Spraying contractors and growers' co-operatives need a crop-spraying drone for small, steep or wet fields where a tractor can't go. They buy through farm-machinery dealers' catalogues. Two people lift the drone off a pick-up at the field edge, and one of them makes it ready by hand. It flies mapped rows, follows the ground and shows the pilot a forward view. It is refilled and given a fresh battery many times a day, and rinsed with a hose at night.

Owners already hold 51.8 V, 28 Ah plug-in packs. Each weighs 9.3 kg, measures 86 × 232 mm in plan and 300 mm high, and hangs upright from two side lugs 270 mm apart over their faces.

The maker is a small drone builder with machining, sheet-metal, welding, printing and composite benches. It has regular suppliers of castings, mouldings, extrusions, springs, rubber, electronics and surface treatment.

| Need | Target or limit |
|---|---|
| Yearly volume | 250 |
| Payload | 30 L, 30 kg |
| Hover, full tank | 7.75 kW at most; 0.11 h on one pack |
| Mass, empty with battery | 36 kg at most |
| Packed size | 1,500 × 950 × 900 mm at most |
| Ready to fly | within a 3.3 m circle |
| Set-up | one person, no tools, 5 minutes |
| Spraying | at least 3.5 L/min over a 5 m swath |
| Standing, full | safe on a 15° slope |
| One motor dead, full | controlled descent |
| Electronics | IP65, −15 to 45 °C |
| Cost to make, without battery | €4,000 |

# The design

**Lift inside a 3.3 m circle**

The full tank sets the loads. I budget 32.2 kg empty with battery, so take-off mass is 62.2 kg and the weight 610 N.

Hover power falls as disc area grows. Four very large rotors would fit the circle with area to spare, but with one dead the other three can't hold the drone level, and their long arms and blades are the hardest to pack. Eight would survive a failure better, but they add two motors, controllers and hinges, which the cost aim won't bear. I choose six.

Stock 36-inch folding blades, on pivots 47 mm from the shaft, sweep 914 mm, or 3.94 m² in all. Ideal hover power is 610^1.5 / √(2 × 1.2 × 3.94) = 4.9 kW. With 75% for the rotors and 85% for motors and controllers, that is 7.7 kW, or 150 A.

Each shaft takes 1.1 kW at 2,400 rpm, which is 4.4 N·m. A direct-drive outrunner rated at 5 N·m, with an 11 N·m peak, does this without a reducer. At the 68 kg estimated below it needs 4.8 N·m, so its heat at 45 °C must be worked out. Thrust follows torque, so the peak is 102 × 11 / 4.4 = 255 N a rotor. That is the load case for the structure.

**Where everything goes when it folds**

Tank and battery must lift straight out, so I put them in an open bay between two end bodies joined by two rails. A central body with the tank slung below would need taller legs and block that lift. The battery stands 137 mm ahead of the middle and the tank's necks 82 mm behind it, so the centre of gravity stays within about 40 mm of the middle, full or empty.

Four side arms fold flat along the body. The front pair lies 277 mm from the centre line and the rear pair at 343 mm, because the rear forks are 68 mm longer. That leaves 17 mm between a 58 mm controller housing and the neighbouring 40 mm tube. The rear arms must open first. Nylon clips hold both pairs.

The nose and tail arms can't fold sideways: they would reach about 550 mm from the centre line, and with at least 420 mm of folded side arm on the other side the drone would be wider than 950 mm. They hang down instead. Their nozzle drops have stems 29 mm shorter than the others, and still clear flat ground by only about 4 mm as the arm swings.

**A joint without play**

An over-centre clamp would be quicker, but it needs adjusting as it wears. I use a fork and eye on a hardened 6 mm pin, with a threaded sleeve that runs over the joint and wedges on a 12° cone. The wedge takes up the play. The price is 35 mm of travel on a 3 mm pitch, or 11.7 turns an arm. An O-ring brakes the sleeve against shaking loose. Forks, eyes and sleeves are turned in 7075.

Carbon tubes and decks would save a little over 1 kg. The cost aim decided for aluminium, but the mass verdict below overrules it. The arm is 40 × 1 mm 6061 tube. On the longest arm, taking the tube alone through its rivet holes, the stress is 255 N × 522 mm / 1,010 mm³ = 132 MPa, against a yield near 240 MPa. Fatigue at the holes, here and in the rails, is still to be worked out.

**Decks, rails and legs**

Each fork is gripped in a slit clamp between two 7075 decks 44 mm apart. A side arm's lift gives 255 N × 0.69 m = 176 N·m there, which is 3.8 kN of push in the upper deck and pull in the lower. The upper deck is therefore 2 mm thick against buckling and the lower 1.5 mm; the buckling load beside its window has yet to be calculated.

At mid-length the rails together see at most 255 × (0.998 + 2 × 0.555) = 537 N·m. A 22 × 44 mm extrusion with 2 mm walls, thickened where most screws go in, stays at or under 93 MPa, against the same yield. The same extrusion, cut short, makes the webs between the decks. Dowels reamed through decks and rails stop the joint slipping.

Legs straight down from the rails would stand 302 mm apart. With the centre of gravity taken as high as the arms, at 592 mm, the tipping angle would be atan(151 / 592) = 14°. Leaning the legs 17.5° gives a 640 mm track and 28°.

**Keeping liquid and current apart**

A wide boom would have to fold as well. Instead each arm carries a short branch with two nozzles, and the rotor's wash spreads the spray. Twelve 110-01 tips pass 4 L/min at 2.2 bar, which is 15 W of hydraulic power from a 60 W pump. The hoses run unbroken through the arms to a tee in each branch, so there is no joint beside the wiring. Bungs, grommets and gaskets close the arms and bodies.

The battery plugs into a blind-mate socket backed by a box tube from rail to rail. Heavy leads feed a power board in each end body, and each board feeds three controllers at 25 A apiece in loaded hover at the budgeted mass. The rear power pair runs in the right rail and the data and camera cables in the left.

Full thrust would draw about 610 A for a few seconds through a socket rated at 300 A, and half of it through each power board's 180 A feed terminals. The flight controller therefore holds the total to 300 A and each board to 180 A. By itself it reads only the voltage, so I specify speed controllers that report their current back on the signal wire, which saves a sensor at each board. That leaves 1,530 × (300 / 610)^(2/3) = 950 N of lift against 667 N of weight at 68 kg.

**Making 250 a year**

The two canopies are the same moulding, so one tool makes 500 a year. Its halves close on sloping faces at the notches, which saves slides. Clips, branches, leg mounts and tees are glass-filled nylon mouldings. The tank is rotation moulded in HDPE, because a blow mould would cost too much at 250 a year. Rails and clamps are sawn from extrusions and drilled in jigs; decks are laser cut, or milled once they are carbon. Motors, controllers, blades, nozzles, pump and avionics are bought.

Assembly starts with two trestles of legs and brace, slid onto the rails. Skids, lower decks, power boards and battery socket follow, then forks in their clamps and the upper decks. The arms come wired and are pinned on. Their lugs are screwed down through a window in the upper deck. Canopies, propellers, tank and battery go on last. For service, six screws free a canopy, and pulling two plungers frees the battery. The tank has two plungers and one hose coupling.

**Check against the brief**

The model that follows doesn't have the weight saving or the nozzle clearance called for here, and can't be released without them, nor before the buyer has answered on hover power.

- Payload: met. The tank's belly holds 0.236 × 0.325 × 0.284 m = 21.8 L and its shoulders about 0.041 m² × 0.284 m = 11.6 L more: some 33 L against 30 L.
- Mass: missed. Against my 32.2 kg budget, the pieces in aluminium with their wiring add up to an estimated 38 kg, still to be weighed. At least 2 kg must go: carbon arm tubes and decks save just over half of it, and forks, clamps and wiring have to be worked through for the rest. The carbon must still be checked for bearing at dowels and rivets, for buckling of the upper deck and for corroding the aluminium it touches.
- Hover power: missed at the estimated 68 kg, with about 8.8 kW. The 7.7 kW holds only at the budgeted 62.2 kg. Even 36 kg empty would leave 8.4 kW, and longer blades need longer arms and taller legs. Would the buyer accept 8.4 kW?
- Hover time: met by calculation. Even 8.8 kW for 0.11 h takes 0.97 kWh of the pack's 1.45 kWh.
- Packed size: met, 1,337 × 850 × 790 mm against 1,500 × 950 × 900 mm.
- Circle: met, 2.96 m against 3.3 m. The closest discs pass 48 mm apart, so arm flex at full thrust must be worked out.
- Set-up in 5 minutes: to be tested. Six sleeves take 70 turns.
- Flow: met, 4 L/min against 3.5. The 5 m swath is to be tested.
- Slope: tipping met against 15°, with 28° sideways and atan(301 / 592) = 27° lengthways, with the centre of gravity 40 mm off the middle. Grip on wet grass is to be tested.
- One motor dead: to be tested. Four rotors can still lift 1,020 N, or 830 N within 300 A, but control is unproven.
- IP65 and −15 to 45 °C: to be tested.
- Cost: €4,000 isn't shown, nor is room for 250 a year; parts must be priced and bench hours added up before release. Aluminium, the shared canopy tool and the shared extrusion serve it; carbon will add to it.
- Owners' packs: 270 mm over the lugs fits between guides 271 mm apart; plug and latches are to be tried.
- Mapped rows, ground following, forward view: receiver, radar and camera are drawn, but not yet flown.

Two more weak spots remain. How fast the current limit acts is to be tested before the first loaded flight. The nose and tail nozzles, only 4 mm up as they swing, will catch on rough ground: their drops must be shortened or the legs lengthened.

design.py (build123d, millimetres) builds the pieces and their assembly, and ends with product, the parts list, where each made piece names the folder of its shop programs. Its other words: bodies: what moves as one, the first standing still; joins: how the copies of a body hold; joints: a tree, each at 0 in the pose drawn; stops: copies that meet at the end of a range; followers: pushed along until they touch; order: each copy with the way it comes from, and how far; show: about six seconds of the product at work; limbs: a latch, tab or flap that bends as part of its piece; carries: the load of its use; yearly: how many are made in a year; spec: the ratings, loads, sizes and flows of such a product; drives: what moves each axis; tools: tool points with their payload; balances: it walks, flies, swims or balances; harnesses: wires and cables with their ends, holds and runs, cut to length; tolerances: datums, sizes and fits that matter, by piece. Part 1 of 4:

FILE: design.py
"""30 L six-rotor spraying drone, folded for transport. The nose is at -x."""
import functools
import math

from build123d import *


UP, DOWN = (0, 0, 1), (0, 0, -1)
PX, MX, PY, MY = (1, 0, 0), (-1, 0, 0), (0, 1, 0), (0, -1, 0)
BOTH = (1, -1)
STANDING = (Align.CENTER, Align.CENTER, Align.MIN)
CUT = Mode.SUBTRACT
CLEAR = {3: 3.4, 4: 4.5}  # holes for screws to pass
PILOT = 2.8  # for 3.5 mm tapping screws
EDGE_BREAK = 0.3  # on sawn ends that lie open to the hand
HOLLOW, RIDGE = -1, 1
COVE, SEAT_COVE = 1.3, 1  # inside corners of mouldings: half a wall, and less where another piece seats close by


def sin(a):
    return math.sin(math.radians(a))


def cos(a):
    return math.cos(math.radians(a))


def tan(a):
    return math.tan(math.radians(a))


# End bodies: x outward from the drone's middle, z from the arms' axes
ARM_Z = 592
NOSE_X, BAY_X = 484, 209
EAR, EAR_ANGLE = (384, 222), 15  # where a side arm leaves the canopy, and its sweep
PLAN = [(NOSE_X, 49), (412, 136), (414, 214), (347, 232), (246, 167), (BAY_X, 167)]
SKIRT_Z, SKIRT_DRAFT, CANOPY_WALL = -28, 1.5, 2.3
ROOF = [  # x, then ridge, flank, cheek, shoulder and ear as (y, z)
    (200, [(99, 92), (119, 68), (143, 52), (170, 37), (245, 20)]),
    (240, [(91, 92), (113, 70), (140, 55), (170, 37), (245, 20)]),
    (300, [(75, 92), (99, 71), (128, 60), (168, 39), (245, 30)]),
    (380, [(52, 90), (64, 78), (98, 60), (148, 36), (245, 32)]),
    (420, [(49, 77), (58, 68), (80, 57), (124, 34), (245, 32)]),
    (490, [(42, 52), (47, 47), (52, 44), (62, 31), (245, 30)]),
]
SCOOP = [(200, 80, 84), (240, 68, 84), (380, 32, 84), (438, 22, 65), (448, 22, 70)]  # x, half width and height of its floor
GABLES = [(200, 20), (244, 96), (446, 96), (492, 20)]  # the slopes at the bay and at the nose, as (x, z)
DECK_T, DECK_INSET = 1.5, 4.3
UPPER_T = 2  # the upper deck is the one that the arms' lift compresses
WINDOW = [(392, 70), (360, 118), (298, 118), (298, 46), (284, 28)]  # in the upper deck, over all power terminals
RAIL_Y, RAIL_W, RAIL_H, RAIL_L = 151, 22, 44, 600
RAIL_WALL, RAIL_LAND, LAND_W, SIDE_LAND = 2, 4, 8, (-6, 15)  # the wall is thickened into lands where screws go in
BEARER_X, BEARER_W, BEARER_WALL, BEARER_L = 247, 20, 2, 316  # box tube from rail to rail that takes the battery's plugging force
RAIL_SCREWS = (221, BEARER_X, 263, 277, 291)
RAIL_DOWELS, DOWEL_HOLE = (231, 284), 3.98  # reamed through deck and rail together; each pair bears 4 kN of shear at full thrust
WEB_L, WEB_PITCH, WEB_INSET, EAR_WEB = 44, 34, 4.65, 0.45
DECK_IN, DECK_OUT, DECK_TOP = RAIL_H / 2, RAIL_H / 2 + DECK_T, RAIL_H / 2 + UPPER_T
SIDE_SCREWS, CHEEK_SCREW_Z = [(238, 11), (238, -14)], -2  # canopy screws
GASKET_T, SEAL_T, RAIL_SEAL_T, CANOPY_SPACER, SKIRT_SPACER = 3, 6, 5, 1.5, 2
RAIL_SEAL_W, RAIL_SEAL_FLARE = 3, 2.6  # the seal's inner leg widens with the canopy's notch
BUSH_Y, BUSH_W, BUSH_H, BUSH_WALL = RAIL_Y - 1, 16, 36, 1  # lines each end of a rail for its cable

# Folding joints: z along the arm from the pin's station, the pin at -x
PIN_OFF, PIN_D, PIN_L = 13, 6, 28
KNUCKLE_D, KNUCKLE_PLAY, RING_D, SHANK_D = 43, 0.1, 52, 36
FORK_PLAY, TAPER_AT, TAPER_L, TAPER_ANGLE = 0.2, -22, 6, 12  # the sleeve runs freely over the fork and wedges on its cone
STUB, LONG_STUB = 40, 108  # canopy to pin
SHANK_L, SHOULDER, RING_AT = 52, 10, -23
SLOT_W, TONGUE_W, CHANNEL_W, SHIM_T = 20, 18.8, 14, 0.5
TONGUE_END, CHANNEL_X, CHANNEL_TOP, EYE_FLOOR = -6, -1, 17, 16
FORK_BORE, SHANK_BORE, EYE_BORE = 26, 32, 34
LOCK_D, LOCK_PITCH, RELIEF_D = 42, 3, 38  # M42 x 3
LOCK_ALLOWANCE = 0.09  # off each thread: 0.13 of play is left after hard anodising
LAND_END, THREAD_FROM, TUBE_FROM, SPIGOT_END = 22, 28, 78, 126
RIVET_AT, RIVET_HOLE = 100, 4.1
DRAIN_AT, DRAIN_D, BUNG_HOLE = 115, 3, 12.5  # a hanging arm drains just above its bung
ORING_AT, ORING_BORE, ORING_CORD, GROOVE_D, GROOVE_W = 19.5, 40, 1.5, 40.6, 2  # brakes the sleeve against shaking loose
SLEEVE_D, SLEEVE_L, SLEEVE_THREAD, SLEEVE_PARK = 48, 62, 16, 13
LOCK_TURN = (SLEEVE_PARK - TAPER_AT) / LOCK_PITCH * 360  # from parked to tight on the fork's cone
SLEEVE_BAND, BAND_GROOVE = 20, (2, 0.4)  # a groove sets off the band at the sleeve's mouth
GRIP_D, GRIP_L, GRIP_RIBS = 55, 52, 16
ROOT_W, ROOT_L, ROOT_MID, ROOT_HOLE = 52, 44.5, -29.5, 4.3  # root clamps
ROOT_BOLTS = [(x * 15, y * 21.5) for x in BOTH for y in BOTH]
BARREL_D, AERIAL_AT, AERIAL_FLAT, AERIAL_PAD = 42, 34, 19, 28
END_FOLD, SIDE_FOLD = 90, 90 + EAR_ANGLE

# Arms: x outward from the motor's axis, z along the thrust
TUBE_D, TUBE_WALL, TUBE_PAST = 40, 1, 36
REACH = {"end": 474, "front": 622, "rear": 545}  # pin to motor
CLAMP_FROM, CLAMP_D, CLAMP_TOP, CLAMP_FOOT, LUG_W, SLIT = -50, 44, 23, -35, 20, 2
CLAMP_SCREWS, CLAMP_SCREW_Z, CLAMP_FLANGE = (-41, -11, 11), -28, 3
CLAMP_PLAY = 0.1  # slides on to the tube before its screws draw it shut
CLAMP_RIVET_X = 6  # a rivet on each side sets the thrust axis upright, and keeps it so
CLAMP_SEAMS, SEAM_W = (-28, 24), 1  # cross cuts part the clamp's lower half into bands
CASE_W, CASE_FROM, CASE_TO, CASE_TOP, CASE_WALL, CASE_ROOF, COVER_T = 58, -100, 42, 46, 2, 3, 1
CASE_Z, CASE_BOSS = CLAMP_TOP + COVER_T, 7
CASE_SCREWS = [(x, y * 25.5) for x in (30, -18) for y in BOTH]
COVER_SCREWS = [(-92, y * 25.5) for y in BOTH]
LEAD_HOLE_X, LEAD_HOLE_D, PHASE_HOLE_X, PHASE_HOLE_D, HOSE_HOLE_D = -38, 18, 27, 16, 10
LEAD_IN, LEAD_IN_ANGLE, LEAD_IN_R = 1.2, 20, 0.4  # eases the motor's O-ring into its bore, edges rounded (ISO 3601-2)
PHASE_RING, PHASE_RING_Z = 13, CASE_TOP - (CASE_ROOF + LEAD_IN) / 2  # O-ring on the motor's lead outlet, amid the plain bore
MOTOR_D, BELL_FROM, BELL_TO, BELL_BOSS = 103, 50, 89, 101
MOTOR_SCREWS = [(20 * cos(a), 20 * sin(a)) for a in (45, 135, 225, 315)]  # four M4 on 40
HUB_SCREWS = [(12.5 * cos(a), 12.5 * sin(a)) for a in (45, 135, 225, 315)]  # four M4 on 25
PIVOT_R, HUB_D, HUB_END_D, HUB_T, HUB_PILOT, HUB_HOLE = 47, 36, 22, 4, 10, 4.3
BLADE_T, BLADE_WASHER, PIVOT_HOLE = 9, 1.6, 8.1
BLADE_LEAD, BLADE_LAG = 128.5, 120.5  # a blade swings so far ahead of and behind its flying position before it meets the yoke
HUB_GAP = BLADE_T + 2 * BLADE_WASHER
BLADE_Z = BELL_BOSS + HUB_T + HUB_GAP / 2
HUB_TOP = BELL_BOSS + 2 * HUB_T + HUB_GAP
PIVOT_L, PIVOT_THREAD, NUT_WASHER = 25, 11, 1.6
PIVOT_SPRING = BELL_BOSS + PIVOT_L - HUB_TOP - BLADE_WASHER  # fitted height of the disc springs, 3.75 when free: about 700 N
BLADE = [(14, 20, 8, 0), (40, 40, 9, 13), (75, 62, 9, 21), (115, 68, 8, 22), (180, 63, 7, 20), (260, 52, 5.5, 17), (335, 39, 4, 14), (390, 26, 3, 12), (410, 16, 2, 11)]  # station, chord, thickness, pitch
LAMP_D, LAMP_L, LAMP_WALL, LAMP_PLUG = 45.5, 24, 2, 14
LAMP_SCREWS = [(y * 5.5, -29) for y in BOTH]
LAMP_BOARD_D, LAMP_FLAT, BOARD_T = 41, 19.5, 1.6
LAMP_GASKET, SQUEEZED = 2, 0.8  # flat rubber is squeezed by a fifth

# Nozzle drops
DROP_D, DROP_WALL, DROP_L = 22, 1, 146
SOCKET_FLANGE, SOCKET_L, DROP_WASHER = 4.5, 36, 0.8
SOCKET_SINK = 0.7  # the socket's floor lies back, so that the tube stops in its rounded corner
DROP_SCREWS = [(19, 5.5), (-19, -5.5)]
BRANCH = {"wide": ((102, 188), 34, 45), "narrow": ((85, 85), 40, 16)}  # spans outboard and inboard, fall, stem; the narrow stem is 29 shorter, to clear the ground as the arm swings
BRANCH_WALL, BRANCH_SPIGOT, ELBOW_D, ELBOW_L, ELBOW_TOP = 2.5, 20, 18, 22, 13
STEM_D = DROP_D - 2 * DROP_WALL - 0.2  # the spigot in the drop tube
BAR_ROOT, BAR_TIP = (-11, 13), (-9, 11)  # underside and top of a branch, at the stem and at the elbow
BRANCH_PARTING = Plane.XY.offset(0.15)  # the halves stay a little apart, so that their screws squeeze the nozzles' elbows
EAR_D, EAR_INSET, EAR_H, STEM_SCREW, STEM_PAD, TAPPING_CLEAR = 9.5, 12.6, (3, 7.5), 12, 3.8, 3.7  # the screws of the halves
FORK_TEE_Z, TEE_INLET, ELBOW_PORT_Z, PORT_D, PORT_L, PORT_STOP = -3.6, 16, 27.6, 8, 14, 4  # push-in fittings inside the dry branch
TWIG_D, TWIG_BORE, TWIG_BEND, NOZZLE_SEAT, NOZZLE_THREAD = 4, 2.5, 15, -2, 8  # the hoses from tee to nozzles

# Landing gear
LEG_X, TRACK, SKID_Z, LEG_LEAN = 192, 640, 20, 17.5
LEG_D, SKID_D, BRACE_D, LEG_WALL, TEE_WALL, SOCKET_PLAY = 25, 22, 18, 1.5, 2.5, 0.2
SKID_L, FOOT_L, FOOT_DEPTH = 676, 46, 41
LEG_FROM, BRACE_UP, BRACE_FROM = 14, 225, 18  # along the leg, and along the brace
SKID_TEE_H, SKID_TEE_W, BRACE_TEE_H, BRACE_TEE_L = 58, 40, 48, 46
SKID_TEE_SCREW, BRACE_SCREW, TEE_THROAT, TEE_LEAD = 38, 34, 21, 0.5
MOUNT_L, MOUNT_WALL, MOUNT_SOCKET, MOUNT_BOLT = 32, 3.5, 56, 34
LEG_TOP = (ARM_Z - DECK_IN - SOCKET_PLAY / 2 - MOUNT_WALL - SKID_Z) / cos(LEG_LEAN)
BRACE_Z = SKID_Z + BRACE_UP * cos(LEG_LEAN)
BRACE_HALF = TRACK / 2 - BRACE_UP * sin(LEG_LEAN) - BRACE_FROM
MOUNT_SCREWS = (7, -7)

# Tank and battery: the tank's own x from the filler necks, the battery's from the drone's middle, z from the arms' axes
TANK_X, TANK_WALL, SEAT_Z = 82, 2.5, 26
TANK = [  # x, half width of belly and of shoulder, floor, roof
    (-168, 106, 148, -288, 152), (-162, 113, 155, -294, 155), (-150, 119, 167, -296, 156), (-134, 120, 182, -297, 157),
    (0, 123, 185, -302, 160), (108, 121, 183, -299, 158), (117, 117, 179, -296, 155), (121, 110, 172, -290, 150),
]
BROW = [(-175, 72, 136), (-130, 80, 151), (-122, 80, 160)]  # the slope over the battery: x, half width, height
PANELS = [(-85, 74, 50, -250), (66, 60, 56, -246), (-70, 84, 70, -115)]  # raised on each side: x, width, height, z
NECK_AT, NECK_TILT, NECK_D, NECK_H, NECK_PITCH, MOUTH_D = (130, 138), 30, 100, 31, 3, 92
NECK_BOSS, BOSS_D, NECK_BORE = 8, 108, 88
OUTLET_D, SUMP_Z, LUG_Y = 34, -310, 135
TANK_LUG_Y, LATCH_FLOOR = 133.5, 124.5  # 2.2 mm a side for the moulding's scatter; the floor of the plungers' pockets
STRAINER_D, STRAINER_SEAT, STRAINER_RING = 28, -12, (31, 2)  # M28 x 1.5, and its O-ring
CAP_D, CAP_H, CAP_WALL, CAP_LOBES, CAP_SEAL = 118, 21, 4, 12, 2
SEAL_D, BEAD_D, BEAD_H, CAP_RELIEF = 99.6, 96.8, 1.2, 8.2  # the gasket snaps in behind a bead; the thread's relief
NOSE_D, NOSE_H = 95, 2.5  # the neck's rim passes through the bead
BATTERY_X, BATTERY_W, BATTERY_L, BATTERY_FOOT, BATTERY_TOP = -137, 86, 232, -226, 64
GUIDE_L, GUIDE_WALL, GUIDE_SLOT, GUIDE_LIP, GUIDE_FOOT, PLUNGER_Z = 74, 4, 44.6, -10, -44, -30
GUIDE_MOUTH, GUIDE_FLARE = 59, 16  # the slot opens to this width over this height
GUIDE_SCREWS = [(x * 22, 4) for x in BOTH]
LATCH_BAR, LATCH_L, LATCH_Y, LATCH_SCREWS = 16, 32, -2, (10.5, -10.5)  # the plungers' blocks under the rails
TANK_PAD, TANK_PADS_X = (50, 20, SEAT_Z - DECK_IN), (-15, 147)
VALVE_HOLE, VENT_R, VENT_D = 2.5, 4, 2  # the caps let air in through an umbrella valve
RAIL_CLIP_X, ARM_CLIP_X, CLIP_W = 0, 118, 30
RAIL_CLIP_WALL, ARM_CLIP_WALL = 3.8, 3.2  # about 70 and 42 N, so that the outer arm comes free alone
CLIP_SCREWS, CLIP_MOUTH, CLIP_FOOT, CLIP_STALK, CLIP_RIB = (20, -20), 64, (4, 24, 52), 16, 2.5

# Electrics and plumbing, in the end bodies' frame
POWER_AT, POWER_SIZE, SPACER_H = (295, 0), (80, 130), 6
POWER_HOLES = [(-34, 59), (-34, -59), (34, 22), (34, -22)]
HUB_AT, HUB_SIZE = (258, -86), (64, 72)
HUB_HOLES = [(x * 27, y * 31) for x in BOTH for y in BOTH]
POWER_OUTLET, BOARD_R, LAMP_SOCKET = (16, -26), 3, (0, 9)
TERMINALS = [(-3, 13), (-3, -13), (20, 8), (20, -8), (15, 46), (31, 46), (15, -46), (31, -46)]  # plus and minus of the feed and of three arms
TERMINAL_W, TERMINAL_H, TERMINAL_THREAD, RING_T = 10, 8, 7, 1.5
TERMINAL_PINS, TERMINAL_HOLE = [(2.54 * (i - 1.5), 2.54 * (j - 1.5)) for i in range(4) for j in range(4)], 1.5
HUB_SOCKETS = {  # on the signal board: place and nets
    "J1": ((-22, 0), ["+12V", "GND", "M1", "GND", "M2", "GND", "M3", "GND", "AUX", "FLOW", "CANH", "CANL"]),
    "J2": ((22, 10), ["M1_IO", "GND"]), "J3": ((22, 20), ["M2_IO", "GND"]), "J4": ((22, -20), ["M3_IO", "GND"]),
    "J5": ((22, 0), ["AUX_IO", "GND"]), "J6": ((22, -10), ["+5V", "FLOW_IO", "GND"]),
    "J7": ((4, 18), ["+12VA", "CANH", "CANL", "GND"]), "J8": ((4, -18), ["+12VB", "CANH", "CANL", "GND"]),
}
BOX_AT, PMU_AT, PAD_T = (256, 0), (256, 92), 3
COMPASS_AT, COMPASS_D, COMPASS_H = (412, 0), 32, 38  # 185 mm from the battery's poles
TIE_AT, GROMMET_AT, GROMMET_HOLE = -79, -112, 16  # along each arm from the canopy
MANIFOLD_X, MANIFOLD_Z, MANIFOLD_SCREWS = 312, -54, [(0, 12), (0, -12)]
POSTS = [(227, 13), (227, -13)]  # the battery socket's poles
SOCKET_SCREWS = [(227, 32), (227, -32)]
TAIL_SCREWS, SOCKET_TAIL = [(BEARER_X, y) for _, y in SOCKET_SCREWS], 9  # the socket's tail, under the bearer
CAMERA_AT, CAMERA_TILT, CAMERA_W, CAMERA_SCREWS = (386, -88), 20, 96, [(398, 30), (398, -30)]
CAMERA_HOLE, PUMP_HOLE, RADAR_HOLE = (350, -48), (236, 60), (394, -36)
RADAR_AT, RADAR_SCREWS = (392, 54), [(-14, 18), (-14, -18)]  # tank, legs and brace lie over 30 degrees off its axis
WHIP_AT, WHIP_L = (312, RAIL_Y), 158
WHIP_STUD, AERIAL_STUD = 6, 4.5  # each lead leaves through its stud
PUMP_Y, PUMP_BOLTS, PUMP_SCREWS = 100, (80, -80), [(y * 45, z * 24) for y in BOTH for z in BOTH]
SADDLE_T = 1.5
BRACKET_T, BRACKET_W, BRACKET_NECK, BRACKET_TIP = 2, 40, 20, 9


def outline(points, plane=Plane.XY, r=0):
    """A closed outline of straight lines, its corners rounded by r."""
    with BuildSketch(plane) as s:
        with BuildLine():
            Polyline(*points, close=True)
        make_face()
        if r:
            fillet(s.vertices(), r)
    return s.sketch


def oblong(w, h, r=0, plane=Plane.XY, at=(0, 0)):
    return outline([(at[0] + x * w / 2, at[1] + y * h / 2) for x, y in ((1, 1), (-1, 1), (-1, -1), (1, -1))], plane, r)


def turned(points):
    """Half a section as (radius, z), to revolve about Z."""
    return outline(points, Plane.XZ)


def across(half):
    """An outline's points, with their mirror images in y."""
    return half + [(x, -y) for x, y in half[::-1]]


def inset(points, by):
    """An anticlockwise outline with every side moved inward."""
    moved = []
    for a, b, c in zip(points[-1:] + points[:-1], points, points[1:] + points[:1]):
        m, n = (Vector(p[1] - q[1], q[0] - p[0]).normalized() for p, q in ((a, b), (b, c)))
        moved.append(tuple(Vector(b) + (m + n) * (by / (1 + m.dot(n))))[:2])
    return moved


def taper(*sections):
    """A drafted pad, rib or pocket, straight from section to section."""
    return loft(sections, ruled=True, mode=Mode.PRIVATE)


def sharp_edges(shape, sense=HOLLOW, least=25):
    """The inside corners or the ridges, where faces meet at more than so many degrees."""
    sides = {}
    for face in shape.faces():
        for edge in face.edges():
            sides.setdefault(edge, []).append(face.normal_at(edge @ 0.5))
    return ShapeList(e for e, n in sides.items() if n[0].get_angle(n[-1]) > least and sense * n[0].cross(n[-1]).dot(e % 0.5) > 0)


def rod(at, along, d, length):
    return Solid.make_cylinder(d / 2, length, Plane(at, z_dir=along))


def core_pin(at, along, d, length):
    """A moulded bore, rounded at its floor."""
    pin = rod(at, along, d, length)
    return pin.fillet(COVE, pin.edges().sort_by(Axis(at, along))[:1])


def cone(at, along, d0, d1, length):
    return Solid.make_cone(d0 / 2, d1 / 2, length, Plane(at, z_dir=along))


def block(x0, x1, y0, y1, z0, z1):
    return Solid.make_box(x1 - x0, y1 - y0, z1 - z0, Plane((x0, y0, z0)))


def hole(at, along, d, depth, **how):
    """A drilled hole. tap=True threads it right through, tap=8 that deep in a blind hole; ream=True finishes it."""
    return dict(at=tuple(at), along=tuple(along), d=d, depth=depth, **how)


PITCH = {3: 0.5, 4: 0.7, 5: 0.8, 6: 1, 8: 1, 10: 1}


def drilled(holes):
    """The room that these holes take."""
    rooms = []
    for h in holes:
        if h.get("tap", True) is True:
            rooms.append(rod(h["at"], h["along"], h["d"], h["depth"]))
        else:
            rooms += [rod(h["at"], h["along"], h["d"], h["tap"]), rod(h["at"], h["along"], h["d"] - PITCH[h["d"]], h["depth"])]
    return rooms


def facing(at, along):
    return Plane(at, z_dir=along).location


def spot(place, *p):
    return tuple((place * Pos(*p)).position)


def way(place, v):
    return tuple((place * Pos(*v)).position - place.position)


class Arm:
    """The frames of one arm. foot: where it leaves the canopy; toward: the way it folds; swing: each blade off the arm's line, as stowed."""

    def __init__(self, name, kind, end, side, hand, swing):
        self.name, self.kind, self.end, self.side, self.hand, self.swing = name, kind, end, side, hand, swing
        self.stub, self.fold = LONG_STUB if kind == "rear" else STUB, SIDE_FOLD if side else END_FOLD
        self.foot = ENDS[end] * FEET[side]
        toward = Vector(0, side, 0) if side else Vector(DOWN)
        lay = Plane((0, 0, 0), x_dir=-toward, z_dir=PX).location
        self.fork = self.foot * Pos(self.stub, 0, 0) * lay
        self.eye = self.fork * Pos(-PIN_OFF, 0, 0) * Rot(0, -self.fold, 0) * Pos(PIN_OFF, 0, 0)
        self.head = self.eye * lay.inverse() * Pos(REACH[kind], 0, 0)
        self.blades = [self.head * Pos(0, s * PIVOT_R, BLADE_Z) * Rot(0, 0, 180 + a) for s, a in zip(BOTH, swing)]
        spans, fall, stem = BRANCH["wide" if side else "narrow"]
        self.drop = self.head * Pos(0, 0, CLAMP_FOOT - SOCKET_FLANGE - DROP_L) * Rot(0, 0, 0 if side else 90)  # the tube's holes face the bosses in the branch's stem
        self.branch = self.drop * Pos(0, 0, -stem)
        self.nozzles = [self.branch * Rot(0, 0, a) * Pos(span, 0, -fall - ELBOW_L) for a, span in zip((0, 180), spans)]


MIDDLE = Pos(0, 0, ARM_Z)
FRONT, REAR = ENDS = [MIDDLE * Rot(0, 0, 180), MIDDLE]
FEET = {0: Pos(NOSE_X, 0, 0), **{s: Pos(EAR[0], s * EAR[1], 0) * Rot(0, 0, s * (90 - EAR_ANGLE)) for s in BOTH}}
ARMS = [  # hand 1 turns anticlockwise, seen from above; the hands alternate round the ring, so the left blades are no mirror image of the right ones
    Arm("nose", "end", 0, 0, 1, (11, 2)),
    Arm("left front", "front", 0, 1, -1, (-1, -11)),
    Arm("left rear", "rear", 1, -1, 1, (-1.5, -10)),
    Arm("tail", "end", 1, 0, -1, (8, 0.5)),
    Arm("right rear", "rear", 1, 1, 1, (10, 1.5)),
    Arm("right front", "front", 0, -1, -1, (11, 1)),
]
INNER_LANE, OUTER_LANE = ARMS[5].head.position.Y, ARMS[4].head.position.Y


def on_skirt(k, part):
    """Frames on the plan's k-th side and on its mirror image, y outward."""
    side = Vector(PLAN[k + 1]) - Vector(PLAN[k])
    p = Vector(PLAN[k]) + side * part
    return [Pos(p.X, s * p.Y, 0) * Rot(0, 0, s * math.degrees(math.atan2(-side.X, side.Y)) - 90) for s in BOTH]


CHEEKS = on_skirt(0, 0.5)
WEBS = [c * Pos(0, -WEB_INSET - RAIL_W / 2, 0) for c in CHEEKS + on_skirt(3, EAR_WEB)]  # they carry the arms' lift from the root clamps to the rails
SIDES = [Location(), Rot(0, 0, 180)]
LEG = Pos(0, TRACK / 2, SKID_Z) * Rot(LEG_LEAN, 0, 0)  # z up the leg, y outward
CORNERS = [s * Pos(x * LEG_X, 0, 0) for s in SIDES for x in BOTH]
RAIL = Pos(0, RAIL_Y, ARM_Z)
LEG_IN_MOUNT = RAIL.inverse() * LEG * Pos(0, 0, LEG_TOP)
BRACE_IN_TEE = Rot(90 - LEG_LEAN, 0, 0)  # z along the brace, y up
NECKS = [Pos(0, s * NECK_AT[0], NECK_AT[1]) * Rot(-s * NECK_TILT, 0, 0) for s in BOTH]


# ---------------------------------------------------------------- canopies and frame

def roof_section(x, creases, wall):
    points = inset([(245, -50)] + creases[::-1] + [(-y, z) for y, z in creases] + [(-245, -50)], wall)
    with BuildSketch(Plane.YZ.offset(x)) as s:
        Polygon(*points, align=None)
        for k, r in ((5, 6 - wall), (3, 14 - wall), (2, 20 + wall)):
            fillet([v for v in s.vertices() if abs(abs(v.X) - points[k][0]) < 0.001], r)
    return s.sketch


@functools.cache
def canopy_body(wall=0):
    """The canopy's outside; with a wall, the room under it."""
    with BuildPart() as p:
        loft([outline(inset(across(PLAN), wall + h * tan(SKIRT_DRAFT)), Plane.XY.offset(SKIRT_Z + h), 4) for h in (0, 130)], ruled=True)
        loft([roof_section(x, creases, wall) for x, creases in ROOF], ruled=True, mode=Mode.INTERSECT)
        gables = [(GABLES[0][0], -60), (GABLES[-1][0], -60)] + GABLES[::-1]
        extrude(outline(inset(gables, wall), Plane.XZ), 250, both=True, mode=Mode.INTERSECT)
        loft([outline(inset([(w, z), (w + 24, z + 22), (-w - 24, z + 22), (-w, z)], -wall), Plane.YZ.offset(x), 0 if wall else COVE) for x, w, z in SCOOP], ruled=True, mode=CUT)
        if wall:
            split(bisect_by=Plane.XZ, keep=Keep.BOTTOM)
            fillet([e for e in sharp_edges(p.part, RIDGE) if e.center().Y > 1 and e.center().Z > 0], COVE)
            mirror(about=Plane.XZ)
        else:
            fillet(sharp_edges(p.part), COVE)
    return p.part


NOTCH_R, NOTCH_W, NOTCH_TOP, NOTCH_FOOT = SHANK_D / 2 + 1, RAIL_W + 3.5, DECK_IN + 2, SKIRT_Z - 2  # open to the rim, so that the canopy drops over forks and rails
NOTCH_LEAN, LAND_LEAN, LAND_BEVEL = 3, 0.6, 20


def fork_notch(foot):
    with BuildPart() as p:
        with BuildSketch(Plane(spot(foot, 5, 0, 0), x_dir=way(foot, PY), z_dir=way(foot, PX))):
            Circle(NOTCH_R)
            Polygon((-NOTCH_R, 0), (-NOTCH_R - 1.7, NOTCH_FOOT), (NOTCH_R + 1.7, NOTCH_FOOT), (NOTCH_R, 0), align=None)
        extrude(amount=-12)
    return p.part


def rail_notches():
    """Their edges lean for the mould's shut-off; behind the outer edge, a nearly upright land presses the rail's seal."""
    near, far, high = RAIL_Y - NOTCH_W / 2, RAIL_Y + NOTCH_W / 2, NOTCH_TOP - NOTCH_FOOT
    mouth, land = (outline([(near - high * tan(NOTCH_LEAN), NOTCH_FOOT), (far + high * tan(lean), NOTCH_FOOT), (far, NOTCH_TOP), (near, NOTCH_TOP)], Plane.YZ.offset(BAY_X)) for lean in (NOTCH_LEAN, LAND_LEAN))
    with BuildPart() as p:
        extrude(mouth, 6, both=True)
        split(bisect_by=Plane((BAY_X + CANOPY_WALL, far, NOTCH_TOP), z_dir=(1 / tan(LAND_BEVEL), 1, tan(NOTCH_LEAN))), keep=Keep.BOTTOM)
        extrude(land, 6, both=True)
        mirror(about=Plane.XZ)
    return p.solids()


def skirt(z):
    """How far the skirt has leant in at that height."""
    return (z - SKIRT_Z) * tan(SKIRT_DRAFT)


CANOPY_SCREWS = [c * facing((0, -skirt(CHEEK_SCREW_Z - 3.8), CHEEK_SCREW_Z), PY) for c in CHEEKS] + [facing((x, s * (PLAN[-1][1] - skirt(z - 3.8)), z), (0, s, 0)) for x, z in SIDE_SCREWS for s in BOTH]
CANOPY_HOLES = [hole(spot(s, 0, 0, 0), way(s, DOWN), CLEAR[4], 4) for s in CANOPY_SCREWS]


def make_canopy():
    with BuildPart() as p:
        add(canopy_body())
        add(canopy_body(CANOPY_WALL), mode=CUT)
        add([*map(fork_notch, FEET.values()), *rail_notches()], mode=CUT)
        add(drilled(CANOPY_HOLES), mode=CUT)
    return p.part


DECK_BOLTS = [spot(f, ROOT_MID + x, y, 0)[:2] for f in FEET.values() for x, y in ROOT_BOLTS]
DECK_SCREWS = [(x, s * RAIL_Y) for s in BOTH for x in RAIL_SCREWS] + [spot(w, s * WEB_PITCH / 2, 0, 0)[:2] for w in WEBS for s in BOTH]
HOSE_GROMMETS = [spot(f, GROMMET_AT, 0, 0)[:2] for f in FEET.values()]
DECK_DOWELS = across([(x, RAIL_Y) for x in RAIL_DOWELS])
DECK_REAMED, UPPER_REAMED = ([hole((x, y, t), DOWN, DOWEL_HOLE, 4, ream=True) for x, y in DECK_DOWELS] for t in (DECK_T, UPPER_T))
BEARER_SCREWS = across([(BEARER_X, RAIL_Y)])


def about(at, points):
    return [(at[0] + x, at[1] + y) for x, y in points]


def deck(reamed, holes, window=None, thickness=DECK_T, dowels=DECK_REAMED):
    with BuildPart() as p:
        with BuildSketch():
            add(outline(inset(across(PLAN), DECK_INSET), r=4))
            for d, points in [(ROOT_HOLE, DECK_BOLTS), (CLEAR[4], DECK_SCREWS), *holes]:
                with Locations(*points):
                    Circle(d / 2, mode=CUT)
            if window:
                add(outline(window, r=12), mode=CUT)
        extrude(amount=thickness, dir=UP)
        if reamed:
            add(drilled(dowels), mode=CUT)
    return p.part


FLOOR_HOLES = [(CLEAR[3], about(POWER_AT, POWER_HOLES) + about((MANIFOLD_X, 0), MANIFOLD_SCREWS)), (GROMMET_HOLE, HOSE_GROMMETS)]


def make_front_deck(reamed=True):
    return deck(reamed, [*FLOOR_HOLES, (GROMMET_HOLE, [*POSTS, CAMERA_HOLE]), (CLEAR[4], SOCKET_SCREWS + TAIL_SCREWS + CAMERA_SCREWS)])


def make_rear_deck(reamed=True):
    return deck(reamed, [*FLOOR_HOLES, (GROMMET_HOLE, [PUMP_HOLE, RADAR_HOLE]), (CLEAR[3], about(RADAR_AT, RADAR_SCREWS)), (6.5, across([WHIP_AT]))])


def make_upper_deck(reamed=True):
    return deck(reamed, [(CLEAR[3], about(HUB_AT, HUB_HOLES)), (8, SOCKET_SCREWS + about(POWER_AT, POWER_HOLES[:2]))], across(WINDOW), UPPER_T, UPPER_REAMED)  # the wide holes let a key through


def make_canopy_gasket():
    with BuildPart() as p:
        extrude(outline(inset(across(PLAN), CANOPY_WALL - 0.8), r=4), GASKET_T, dir=UP)
        extrude(outline(inset(across(PLAN), 7.5), r=3), GASKET_T, dir=UP, mode=CUT)
    return p.part


def make_root_seal():
    with BuildPart() as p:
        with BuildSketch():
            RectangleRounded(ROOT_W, RAIL_H + 4, 2)
            Circle(SHANK_D / 2 - 0.7, mode=CUT)  # stretched over the fork's shank
        extrude(amount=SEAL_T)
    return p.part


def make_rail_seal():
    w, low, high = RAIL_W / 2 + RAIL_SEAL_W, -DECK_IN - 2, DECK_IN + RAIL_SEAL_W
    with BuildPart() as p:
        with BuildSketch():
            add(outline([(w, high), (-w, high), (-w - RAIL_SEAL_FLARE, low), (w, low)], r=1))
            add(oblong(RAIL_W, 2 * RAIL_H, 1, at=(0, -DECK_IN)), mode=CUT)  # open below, where deck and gasket close the gap
        extrude(amount=RAIL_SEAL_T, dir=UP)
    return p.part


def rail_section(side=1):
    y, z, step, land, (low, high) = RAIL_W / 2 - RAIL_WALL, DECK_IN - RAIL_WALL, RAIL_LAND - RAIL_WALL, LAND_W / 2, SIDE_LAND
    roof = [(y, z), (land + 1, z), (land, z - step), (-land, z - step), (-land - 1, z), (-y, z)]
    void = [(y, low - 1), (y - step, low), (y - step, high), (y, high + 1), *roof, *[(-a, -b) for a, b in roof]]
    with BuildSketch() as s:
        RectangleRounded(RAIL_W, RAIL_H, 1)
        add(outline([(side * a, b) for a, b in void][::side], r=0.8), mode=CUT)
    return s.sketch


def rail_holes(side):
    """side: 1 for the right rail, whose outer wall is at +y."""
    decks = [(e * x, s) for e in BOTH for x in RAIL_SCREWS for s in BOTH]
    latches = [(bay + x, -1) for bay in (BATTERY_X, TANK_X) for x in LATCH_SCREWS]
    outer = [(e * x, z) for e in BOTH for x, z in SIDE_SCREWS] + [(e * LEG_X + x, 0) for e in BOTH for x in MOUNT_SCREWS]
    outer += about((BATTERY_X, 0), GUIDE_SCREWS) + about((TANK_X, 0), GUIDE_SCREWS) + [(RAIL_CLIP_X + x, 0) for x in CLIP_SCREWS]
    dowels = [hole((e * x, 0, s * DECK_IN), (0, 0, -s), DOWEL_HOLE, 7, ream=True) for e in BOTH for x in RAIL_DOWELS for s in BOTH]
    return dowels + [hole((x, 0, s * DECK_IN), (0, 0, -s), 4, 6, tap=True) for x, s in decks + latches] + [hole((x, side * RAIL_W / 2, z), (0, -side, 0), 4, 6, tap=True) for x, z in outer]


WEB_HOLES = [hole((e * WEB_PITCH / 2, 0, s * DECK_IN), (0, 0, -s), 4, 6, tap=True) for e in BOTH for s in BOTH] + [hole((0, RAIL_W / 2, CHEEK_SCREW_Z), MY, 4, 6, tap=True)]


def rail(length, holes, side=1):
    with BuildPart() as p:
        extrude(Plane.YZ * rail_section(side), length / 2, both=True)
        add(drilled(holes), mode=CUT)
    return p.part


def make_right_rail():
    return rail(RAIL_L, rail_holes(1))


def make_left_rail():
    return rail(RAIL_L, rail_holes(-1), -1)


def make_deck_web():
    return rail(WEB_L, WEB_HOLES)


BEARER_HOLES = [
    *[hole((0, y, s * BEARER_W / 2), (0, 0, -s), d, 6) for _, y in BEARER_SCREWS for s, d in ((1, CLEAR[4]), (-1, 8.5))],
    *[hole((0, y, s * BEARER_W / 2), (0, 0, -s), 4, 4, tap=True) for _, y in TAIL_SCREWS for s in BOTH],
]


def make_socket_bearer():
    with BuildPart() as p:
        with BuildSketch(Plane.XZ):
            Rectangle(BEARER_W, BEARER_W)
            Rectangle(BEARER_W - 2 * BEARER_WALL, BEARER_W - 2 * BEARER_WALL, mode=CUT)
        extrude(amount=BEARER_L / 2, both=True)
        chamfer([e for f in p.faces().filter_by(Plane.XZ) for e in f.outer_wire().edges()], EDGE_BREAK)
        add(drilled(BEARER_HOLES), mode=CUT)
    return p.part


def make_rail_bush():
    with BuildPart() as p:
        for by, depth in ((0, -6), (3, 2.5)):
            with BuildSketch():
                SlotOverall(BUSH_H + 2 * by, BUSH_W + 2 * by, rotation=90)
                SlotOverall(BUSH_H - 2 * BUSH_WALL, BUSH_W - 2 * BUSH_WALL, rotation=90, mode=CUT)
            extrude(amount=depth)
    return p.part


def root_clamp_section():
    with BuildSketch() as s:
        RectangleRounded(ROOT_W, RAIL_H, 0.5)
        Circle(SHANK_D / 2, mode=CUT)
        with GridLocations(30, 33.6, 2, 2):
            Circle(3, mode=CUT)
    return s.sketch


ROOT_HOLES = [hole((x, y, -DECK_IN), UP, ROOT_HOLE, RAIL_H + 2) for x, y in ROOT_BOLTS] + [hole((0, 0, -DECK_IN), UP, DOWEL_HOLE, 6, ream=True)]
SEAL_FACE = Pos(ROOT_L / 2, 0, 0) * Rot(0, -SKIRT_DRAFT, 0) * Plane.YZ.location  # leans with the skirt, so that the seal is squeezed 30% all round


def make_root_clamp():
    with BuildPart() as p:
        extrude(Plane.YZ.offset(-ROOT_L / 2) * root_clamp_section(), ROOT_L + 1, dir=PX)
        split(bisect_by=Plane(SEAL_FACE), keep=Keep.BOTTOM)
        add(block(-ROOT_L, ROOT_L, 0, ROOT_W, -SLIT / 2, SLIT / 2), mode=CUT)  # the bolts pinch the fork across this slit
        add(drilled(ROOT_HOLES), mode=CUT)
    return p.part


# ---------------------------------------------------------------- folding joints

KNUCKLE_R, FORK_R = (KNUCKLE_D - KNUCKLE_PLAY) / 2, (KNUCKLE_D - FORK_PLAY) / 2
TAPER_R = KNUCKLE_D / 2 + TAPER_L * tan(TAPER_ANGLE)


def slot_floor(fold):
    """The folded tongue lies against the floor of the fork's slot."""
    return -round((KNUCKLE_R - PIN_OFF) * tan(fold / 2) + 0.02, 2)


def fork_profile(stub):
    """From the root to the tip."""
    root, ring, r, shank = -stub - SHANK_L, 1 - stub, RING_D / 2, SHANK_D / 2
    waist = [(r, ring + 10), (BARREL_D / 2, ring + 20), (BARREL_D / 2, RING_AT - 18), (r, RING_AT - 8)] if stub > STUB else []
    seat = [(TAPER_R, RING_AT), (TAPER_R, TAPER_AT), (FORK_R, TAPER_AT + (TAPER_R - FORK_R) / tan(TAPER_ANGLE))]
    return [(shank - 0.5, root), (shank, root + 0.5), (shank, ring), (r - 1, ring), (r, ring + 1), *waist, (r, RING_AT - 1.5), (r - 1.5, RING_AT), *seat, (FORK_R, SHOULDER - 2.5), (16.5, SHOULDER)]


def fork_holes(stub, side):
    key = [hole((0, s * SHANK_D / 2, ROOT_MID - stub), (0, -s, 0), 4.1, 5) for s in BOTH] if side else [hole((-SHANK_D / 2, 0, ROOT_MID - stub), PX, 4.1, 5)]
    aerial = [hole((0, s * AERIAL_FLAT, AERIAL_AT - stub), (0, -s, 0), 10, 8, tap=True) for s in BOTH if stub > STUB]  # the lower one drains
    return [hole((-PIN_OFF, 20, 0), MY, PIN_D + 0.05, 40, ream=True), *key, *aerial]


def fork(stub, side):
    root, floor = -stub - SHANK_L, slot_floor(SIDE_FOLD if side else END_FOLD)
    with BuildPart() as p:
        revolve(turned([*fork_profile(stub), (FORK_BORE / 2, SHOULDER), (FORK_BORE / 2, RING_AT), (SHANK_BORE / 2, RING_AT), (SHANK_BORE / 2, root)]), Axis.Z)
        add(block(-30, 30, -SLOT_W / 2, SLOT_W / 2, floor, 20), mode=CUT)
        if stub > STUB:
            with Locations(*[(0, s * (AERIAL_FLAT + 5), AERIAL_AT - stub) for s in BOTH]):
                Box(60, 10, AERIAL_PAD, mode=CUT)
        add(drilled(fork_holes(stub, side)), mode=CUT)
    return p.part


def make_end_fork():
    return fork(STUB, False)


def make_front_fork():
    return fork(STUB, True)


def make_rear_fork():
    return fork(LONG_STUB, True)


SPIGOT_R = TUBE_D / 2 - TUBE_WALL - 0.1
EYE_TIP = [(PIN_OFF + math.sqrt((KNUCKLE_R - PIN_OFF) ** 2 - TONGUE_END ** 2), TONGUE_END), (KNUCKLE_R, 0)]  # an arc about the pin
EYE_BACK = [(KNUCKLE_R, LAND_END), (RELIEF_D / 2, LAND_END), (RELIEF_D / 2, THREAD_FROM), (LOCK_D / 2, THREAD_FROM), (LOCK_D / 2, TUBE_FROM - 1.5), (LOCK_D / 2 - 1.5, TUBE_FROM), (SPIGOT_R, TUBE_FROM), (SPIGOT_R, SPIGOT_END - 1), (SPIGOT_R - 0.6, SPIGOT_END)]
EYE_HOLES = [hole((-PIN_OFF, TONGUE_W / 2, 0), MY, PIN_D + 0.03, 21, ream=True)] + [hole((0, s * SPIGOT_R, z), (0, -s, 0), d, 5) for s in BOTH for z, d in ((RIVET_AT, RIVET_HOLE), (DRAIN_AT, DRAIN_D))]


def make_hinge_eye():
    with BuildPart() as p:
        with BuildSketch(Plane.XZ):
            with BuildLine():
                RadiusArc(*EYE_TIP, PIN_OFF - KNUCKLE_R)
                Polyline(EYE_TIP[1], *EYE_BACK, (EYE_BORE / 2, SPIGOT_END), (EYE_BORE / 2, EYE_FLOOR), (0, EYE_FLOOR), (0, TONGUE_END), EYE_TIP[0])
            make_face()
        revolve(axis=Axis.Z)
        revolve(oblong(4, GROOVE_W, 0, Plane.XZ, (GROOVE_D / 2 + 2, ORING_AT)), Axis.Z, mode=CUT)
        with Locations(*[(0, s * (TONGUE_W / 2 + 10), SHOULDER - 10) for s in BOTH]):
            Box(60, 20, 20, mode=CUT)
        with BuildSketch(Plane.XY.offset(CHANNEL_TOP)):  # way for leads and hose, over the pin
            SlotCenterPoint((14, 0), (CHANNEL_X, 0), CHANNEL_W)
        extrude(amount=-30, mode=CUT)
        add(drilled(EYE_HOLES), mode=CUT)
    return p.part


SLEEVE_OUT = [(SLEEVE_D / 2 - 0.5, 0), (SLEEVE_D / 2, 0.5), (SLEEVE_D / 2, SLEEVE_L - 14), (SLEEVE_D / 2 - 1, SLEEVE_L - 11), (SLEEVE_D / 2 - 1, SLEEVE_L)]
SLEEVE_IN = [(TAPER_R, 0), (KNUCKLE_D / 2, TAPER_L), (KNUCKLE_D / 2, SLEEVE_L - SLEEVE_THREAD)]


def make_lock_sleeve():
    with BuildPart() as p:
        revolve(turned([*SLEEVE_OUT, (LOCK_D / 2, SLEEVE_L), (LOCK_D / 2, SLEEVE_L - SLEEVE_THREAD), *SLEEVE_IN[::-1]]), Axis.Z)
        add(Pos(0, 0, SLEEVE_BAND) * ring(SLEEVE_D - 2 * BAND_GROOVE[1], SLEEVE_D + 2, BAND_GROOVE[0]), mode=CUT)
    return p.part


def o_ring(bore, cord=ORING_CORD):
    with BuildPart() as p:
        Torus((bore + cord) / 2, cord / 2)
    return p.part


def make_tube_rivet():
    """As set."""
    with BuildPart() as p:
        revolve(turned([(0, -6), (2, -6), (2.8, -5), (2.8, -3.25), (2, -3.25), (2, 0), (4, 0), (3.5, 0.8), (1.2, 1.4), (1.2, -1), (0, -1)]), Axis.Z)
    return p.part


def bung(bore):
    """Closes round the leads' silicone sleeve, whose ends both lie in the dry"""
    r = bore / 2
    with BuildPart() as p:
        revolve(turned([(8, -1.5), (r + 1.5, -1.5), (r + 1.5, 0), (r + 0.4, 0), (r + 0.4, 6), (r - 0.5, 8), (r - 2.5, 8), (r - 2.5, 1.5), (8, 1.5), (BUNG_HOLE / 2, 0)]), Axis.Z)
    return p.part


def make_sleeve_grip():
    r, bore = GRIP_D / 2, SLEEVE_D / 2 + 0.05
    with BuildPart() as p:
        revolve(turned([(bore + 0.5, 0), (r, 0), (r - 1, GRIP_L - 1), (r - 1.8, GRIP_L), (bore, GRIP_L)]), Axis.Z)
        rib = taper(oblong(3.4, 4, at=(r + 0.3, 0)), oblong(2, 3, 0, Plane.XY.offset(16), (r - 0.5, 0)))
        with PolarLocations(0, GRIP_RIBS):
            add(rib)
    return p.part


def tube_holes(kind):
    x = RIVET_AT - REACH[kind]
    ways = [(0, s, 0) if kind == "end" else (0, 0, s) for s in BOTH]
    rivets = [hole(Vector(x, 0, 0) - Vector(w) * TUBE_D / 2, w, RIVET_HOLE, 4) for w in ways]
    rivets += [hole((CLAMP_RIVET_X, s * TUBE_D / 2, 0), (0, -s, 0), RIVET_HOLE, 4) for s in BOTH]
    drains = [hole((DRAIN_AT - REACH[kind], s * TUBE_D / 2, 0), (0, -s, 0), DRAIN_D, 4) for s in BOTH if kind == "end"]
    return [*rivets, *drains, hole((LEAD_HOLE_X, 0, TUBE_D / 2), DOWN, LEAD_HOLE_D, 8), hole((0, 0, -TUBE_D / 2), UP, HOSE_HOLE_D, 6)]


def arm_tube(kind):
    with BuildPart() as p:
        with BuildSketch(Plane.YZ.offset(TUBE_PAST)):
            Circle(TUBE_D / 2)
            Circle(TUBE_D / 2 - TUBE_WALL, mode=CUT)
        extrude(amount=TUBE_FROM - REACH[kind] - TUBE_PAST)
        add(drilled(tube_holes(kind)), mode=CUT)
    return p.part


def make_end_arm_tube():
    return arm_tube("end")


def make_front_arm_tube():
    return arm_tube("front")


def make_rear_arm_tube():
    return arm_tube("rear")


# ---------------------------------------------------------------- power units

def motor_clamp_section():
    with BuildSketch() as s:
        Circle(CLAMP_D / 2)
        add(oblong(CASE_W, CLAMP_FLANGE, 0.5, at=(0, CLAMP_TOP - CLAMP_FLANGE / 2)))
        add(oblong(LUG_W, 20, 0.5, at=(0, CLAMP_FOOT + 10)))
        fillet([v for v in s.vertices() if abs(math.hypot(v.X, v.Y) - CLAMP_D / 2) < 0.01 and abs(v.Y) > 5], 2)
        Circle((TUBE_D + CLAMP_PLAY) / 2, mode=CUT)
    return s.sketch


CLAMP_HOLES = [
    hole((LEAD_HOLE_X, 0, CLAMP_TOP), DOWN, LEAD_HOLE_D, 10),
    hole((0, 0, CLAMP_FOOT), UP, HOSE_HOLE_D, 19),
    *[hole((CLAMP_RIVET_X, s * CLAMP_D / 2, 0), (0, -s, 0), RIVET_HOLE, 5) for s in BOTH],
    *[hole((x, y, CLAMP_TOP), DOWN, CLEAR[3], 5) for x, y in CASE_SCREWS],
    *[hole((x, LUG_W / 2, CLAMP_SCREW_Z), MY, CLEAR[4], LUG_W / 2 - 0.6) for x in CLAMP_SCREWS],
    *[hole((x, -LUG_W / 2, CLAMP_SCREW_Z), PY, 4, LUG_W / 2 + 2, tap=True) for x in CLAMP_SCREWS],
    *[hole((x, y, CLAMP_FOOT), UP, 4, 11, tap=8) for x, y in DROP_SCREWS],
    *[hole((TUBE_PAST, y, z), MX, 3, 10, tap=7) for y, z in LAMP_SCREWS],
]


def make_motor_clamp():
    with BuildPart() as p:
        extrude(Plane.YZ.offset(CLAMP_FROM) * motor_clamp_section(), TUBE_PAST - CLAMP_FROM, dir=PX)
        add(block(CLAMP_FROM, TUBE_PAST, -SLIT / 2, SLIT / 2, CLAMP_FOOT, 0), mode=CUT)
        add([block(x - SEAM_W / 2, x + SEAM_W / 2, -CLAMP_D, CLAMP_D, CLAMP_FOOT, 0) for x in CLAMP_SEAMS], mode=CUT)
        add(drilled(CLAMP_HOLES), mode=CUT)
    return p.part


def case_outline(wall=0):
    return oblong(CASE_TO - CASE_FROM - 2 * wall, CASE_W - 2 * wall, 0 if wall else 3, at=((CASE_FROM + CASE_TO) / 2, 0))


def case_pocket():
    """The walls swell round each screw."""
    wide, narrow = CASE_W / 2 - CASE_WALL, CASE_W / 2 - CASE_BOSS
    tip, mid, tail = CASE_SCREWS[0][0], CASE_SCREWS[2][0], COVER_SCREWS[0][0]
    side = [(CASE_TO - CASE_WALL, narrow), (tip - 4, narrow), (tip - 10, wide), (mid + 10, wide), (mid + 4, narrow), (mid - 4, narrow), (mid - 10, wide), (tail + 10, wide), (tail + 4, narrow), (CASE_FROM + CASE_WALL, narrow)]
    return outline(across(side), r=5.5)


CASE_H = CASE_TOP - CASE_Z
CASE_TAPS = [hole((x, y, 0), UP, 3, 12, tap=9) for x, y in CASE_SCREWS + COVER_SCREWS]


def phase_bore():
    """Half the section of the bore for the motor's lead outlet, with its lead-in; z = 0 on the motor face."""
    r, mouth = PHASE_HOLE_D / 2, PHASE_HOLE_D / 2 + LEAD_IN * tan(LEAD_IN_ANGLE)
    with BuildSketch(Plane.XZ) as s:
        Polygon((0, -CASE_ROOF), (r, -CASE_ROOF), (r, -LEAD_IN), (mouth, 0), (mouth + 1, 0), (mouth + 1, 1), (0, 1), align=None)
        fillet([v for v in s.vertices() if 0 < v.X < mouth + 0.5 and v.Y > -CASE_ROOF], LEAD_IN_R)
    return s.sketch


def make_controller_housing():
    with BuildPart() as p:
        extrude(case_outline(), CASE_H, dir=UP)
        extrude(case_pocket(), CASE_H - CASE_ROOF, dir=UP, mode=CUT)
        with Locations(*MOTOR_SCREWS):
            Hole(CLEAR[4] / 2)
        add(Pos(PHASE_HOLE_X, 0, CASE_H) * revolve(phase_bore(), Axis.Z, mode=Mode.PRIVATE), mode=CUT)
        add(drilled(CASE_TAPS), mode=CUT)
    return p.part


def make_controller_cover():
    with BuildPart() as p:
        extrude(case_outline(), COVER_T, dir=UP)
        with Locations(*CASE_SCREWS, *COVER_SCREWS):
            Hole(CLEAR[3] / 2)
        with Locations((LEAD_HOLE_X, 0)):
            Hole(LEAD_HOLE_D / 2)
    return p.part

def make_lead_grommet():
    """Lines and seals the way through cover, clamp and tube"""
    r = LEAD_HOLE_D / 2
    with BuildPart() as p:
        revolve(turned([(r - 0.8, -8), (r - 0.2, -8), (r + 0.15, -7), (r + 0.15, 0), (r + 2, 0), (r + 2, 1.2), (r - 1.1, 1.2), (r - 1.1, -6)]), Axis.Z)
    return p.part


def make_hose_grommet():
    """Lines the way through clamp and tube, and closes round the hose"""
    r = HOSE_HOLE_D / 2
    with BuildPart() as p:
        revolve(turned([(3.8, 0), (r + 0.15, 0), (r + 0.15, 16.5), (r - 0.3, 17.5), (4.1, 17.5), (3, 3)]), Axis.Z)
    return p.part


ESC_FROM, ESC_TO, ESC_Z = -95, -25, 27


def make_motor_controller():
    with BuildPart() as p:
        extrude(oblong(ESC_TO - ESC_FROM, 42, 5, Plane.XY.offset(ESC_Z), ((ESC_FROM + ESC_TO) / 2, 0)), CASE_TOP - CASE_ROOF - ESC_Z, dir=UP)
        add(block(ESC_FROM, ESC_FROM + 24, -21, 21, ESC_Z, ESC_Z + 11), mode=CUT)
        add([rod((ESC_FROM + 3, y, ESC_Z + 5.5), PX, 10, 22) for y in (-12, 0, 12)])  # capacitors
    return p.part


BEARINGS_Z, STATOR_Z, STATOR_H = (52, 77), 58, 20  # the motor's inside
FLUX_WALL, MAGNET_T, MAGNET_GAP = 1.6, 1.5, 1.8
FLUX_R, FLUX_TOP, MAGNET_TOP = MOTOR_D / 2 - FLUX_WALL, BELL_TO - 6, STATOR_Z + STATOR_H + 2


def make_motor_base():
    low, high = BEARINGS_Z
    with BuildPart() as p:
        revolve(turned([(14, CASE_TOP), (47, CASE_TOP), (50, BELL_FROM - 1), (25, BELL_FROM - 1), (25, 54), (18, 54), (18, high + 8), (14, high + 8), (14, high), (12.5, high), (12.5, low + 8), (14, low + 8)]), Axis.Z)
        add([rod((x, y, CASE_TOP), UP, 4, 7.5) for x, y in MOTOR_SCREWS], mode=CUT)
        add(rod((PHASE_HOLE_X, 0, CASE_TOP), DOWN, PHASE_HOLE_D - 0.6, 17))  # potted lead outlet
        add(Pos(PHASE_HOLE_X, 0, PHASE_RING_Z - GROOVE_W / 2) * ring(PHASE_RING + 0.6, PHASE_HOLE_D, GROOVE_W), mode=CUT)
    return p.part


def make_motor_stator():
    """96 x 20 laminations with 36 teeth."""
    with BuildPart() as p:
        with BuildSketch(Plane.XY.offset(STATOR_Z)):
            Circle(35)
            with PolarLocations(41, 36):
                Rectangle(13.8, 3.4)
            Circle(18, mode=CUT)
            with PolarLocations(26, 6):
                Circle(5.5, mode=CUT)
        extrude(amount=STATOR_H)
    return p.part


def make_motor_winding():
    with BuildPart() as p:
        revolve(turned([(35.5, STATOR_Z - 3), (46, STATOR_Z - 3), (46, STATOR_Z + STATOR_H + 3), (35.5, STATOR_Z + STATOR_H + 3)]), Axis.Z)
        add(make_motor_stator(), mode=CUT)
    return p.part


def ring(inner, outer, h):
    with BuildPart() as p:
        Cylinder(outer / 2, h, align=STANDING)
        Hole(inner / 2)
    return p.part


def make_motor_bearing():
    """6001-2RS."""
    with BuildPart() as p:
        revolve(turned([(6, 0), (8.5, 0), (8.5, 0.5), (12, 0.5), (12, 0), (14, 0), (14, 8), (12, 8), (12, 7.5), (8.5, 7.5), (8.5, 8), (6, 8)]), Axis.Z)
    return p.part


def make_motor_bell():
    r, (low, high) = MOTOR_D / 2, BEARINGS_Z
    shaft = [(0, low - 2), (8, low - 2), (8, low), (5.98, low), (5.98, high + 8), (8, high + 8), (8, 88), (18, 88), (20, 91)]
    spigot = [(FLUX_R - MAGNET_T, BELL_TO - 4), (FLUX_R - MAGNET_T, MAGNET_TOP), (FLUX_R, MAGNET_TOP), (FLUX_R, FLUX_TOP)]  # centres the flux ring
    with BuildPart() as p:
        revolve(turned([*shaft, *spigot, (r, FLUX_TOP), (r - 0.5, BELL_TO - 5.5), (r, BELL_TO - 5), (r, BELL_TO - 1.5), (r - 2, BELL_TO), (r - 8, BELL_TO), (HUB_D / 2, 94), (HUB_D / 2, BELL_BOSS), (HUB_PILOT / 2 - 0.03, BELL_BOSS), (HUB_PILOT / 2 - 0.03, BELL_BOSS + 4), (0, BELL_BOSS + 4)]), Axis.Z)
        with BuildSketch(Plane.XY.offset(BELL_TO - 5)):  # vents
            with PolarLocations(35, 12):
                SlotOverall(20, 4)
        extrude(amount=12, mode=CUT)
        add([rod((x, y, BELL_BOSS), DOWN, 4, 11.5) for x, y in HUB_SCREWS], mode=CUT)
    return p.part


def make_motor_flux_ring():
    """The bell's steel skirt, which closes the flux behind the magnets."""
    return ring(2 * FLUX_R, MOTOR_D, FLUX_TOP - BELL_FROM)


def make_motor_magnets():
    """42 poles in their cage."""
    with BuildPart() as p:
        revolve(turned([(FLUX_R - MAGNET_T, STATOR_Z - 1), (FLUX_R, STATOR_Z - 1), (FLUX_R, MAGNET_TOP), (FLUX_R - MAGNET_T, MAGNET_TOP)]), Axis.Z)
        with BuildSketch(Plane.XY.offset(STATOR_Z + STATOR_H)):
            with PolarLocations(49.5, 42):
                Rectangle(4, MAGNET_GAP)
        extrude(amount=-25, mode=CUT)
    return p.part


def hub_outline():
    big, small = HUB_D / 2, HUB_END_D / 2
    lean = math.degrees(math.asin((big - small) / PIVOT_R))
    a, b = (big * cos(lean), big * sin(lean)), (small * cos(lean), PIVOT_R + small * sin(lean))
    with BuildSketch() as s:
        with BuildLine():
            for k in BOTH:
                ThreePointArc((k * a[0], -k * a[1]), (k * big, 0), (k * a[0], k * a[1]))
                Line((k * a[0], k * a[1]), (k * b[0], k * b[1]))
                ThreePointArc((k * b[0], k * b[1]), (0, k * (PIVOT_R + small)), (-k * b[0], k * b[1]))
                Line((-k * b[0], k * b[1]), (-k * a[0], k * a[1]))
        make_face()
    return s.sketch


YOKE_BLOCK = 17  # half length of the block between the blades


def hub_bar(block_h, pilot):
    with BuildPart() as p:
        extrude(hub_outline(), HUB_T + block_h, dir=UP)
        if block_h:
            with Locations(*[(0, s * (YOKE_BLOCK + 30), HUB_T) for s in BOTH]):
                Box(60, 60, 20, align=STANDING, mode=CUT)
        Hole(pilot / 2)
        with Locations(*HUB_SCREWS):
            Hole(HUB_HOLE / 2)
        with Locations((0, PIVOT_R), (0, -PIVOT_R)):
            Hole(PIVOT_HOLE / 2)
    return p.part


def make_hub_yoke():
    return hub_bar(HUB_GAP, HUB_PILOT)


def make_hub_plate():
    return hub_bar(0, HUB_PILOT)


def aerofoil(x, chord, thick, pitch, hand):
    """Leading edge toward hand * y, and raised by the pitch."""
    shape = [(-0.58, 0.06), (-0.2, 0.46), (0.12, 0.58), (0.35, 0.36), (0.42, 0), (0.35, -0.3), (0.12, -0.42), (-0.2, -0.3), (-0.58, -0.06)]
    points = [(hand * (u * chord * cos(pitch) - v * thick * sin(pitch)), u * chord * sin(pitch) + v * thick * cos(pitch)) for u, v in shape]
    with BuildSketch(Plane.YZ.offset(x)) as s:
        with BuildLine():
            Spline(*points)
            Line(points[-1], points[0])
        make_face()
    return s.sketch


def blade(hand):
    with BuildPart() as p:
        loft([aerofoil(*row, hand) for row in BLADE])
        with BuildSketch():
            SlotCenterPoint((8, 0), (0, 0), 24)
        extrude(amount=BLADE_T / 2, both=True)
        Hole(PIVOT_HOLE / 2)
    return p.part


def make_blade_ccw():
    return blade(1)


def make_blade_cw():
    return blade(-1)


LAMP_TAB, TAB_COVE, LAMP_FOOT = 2.5, 0.8, [(-13, -15), (-10, -40), (10, -40), (13, -15)]
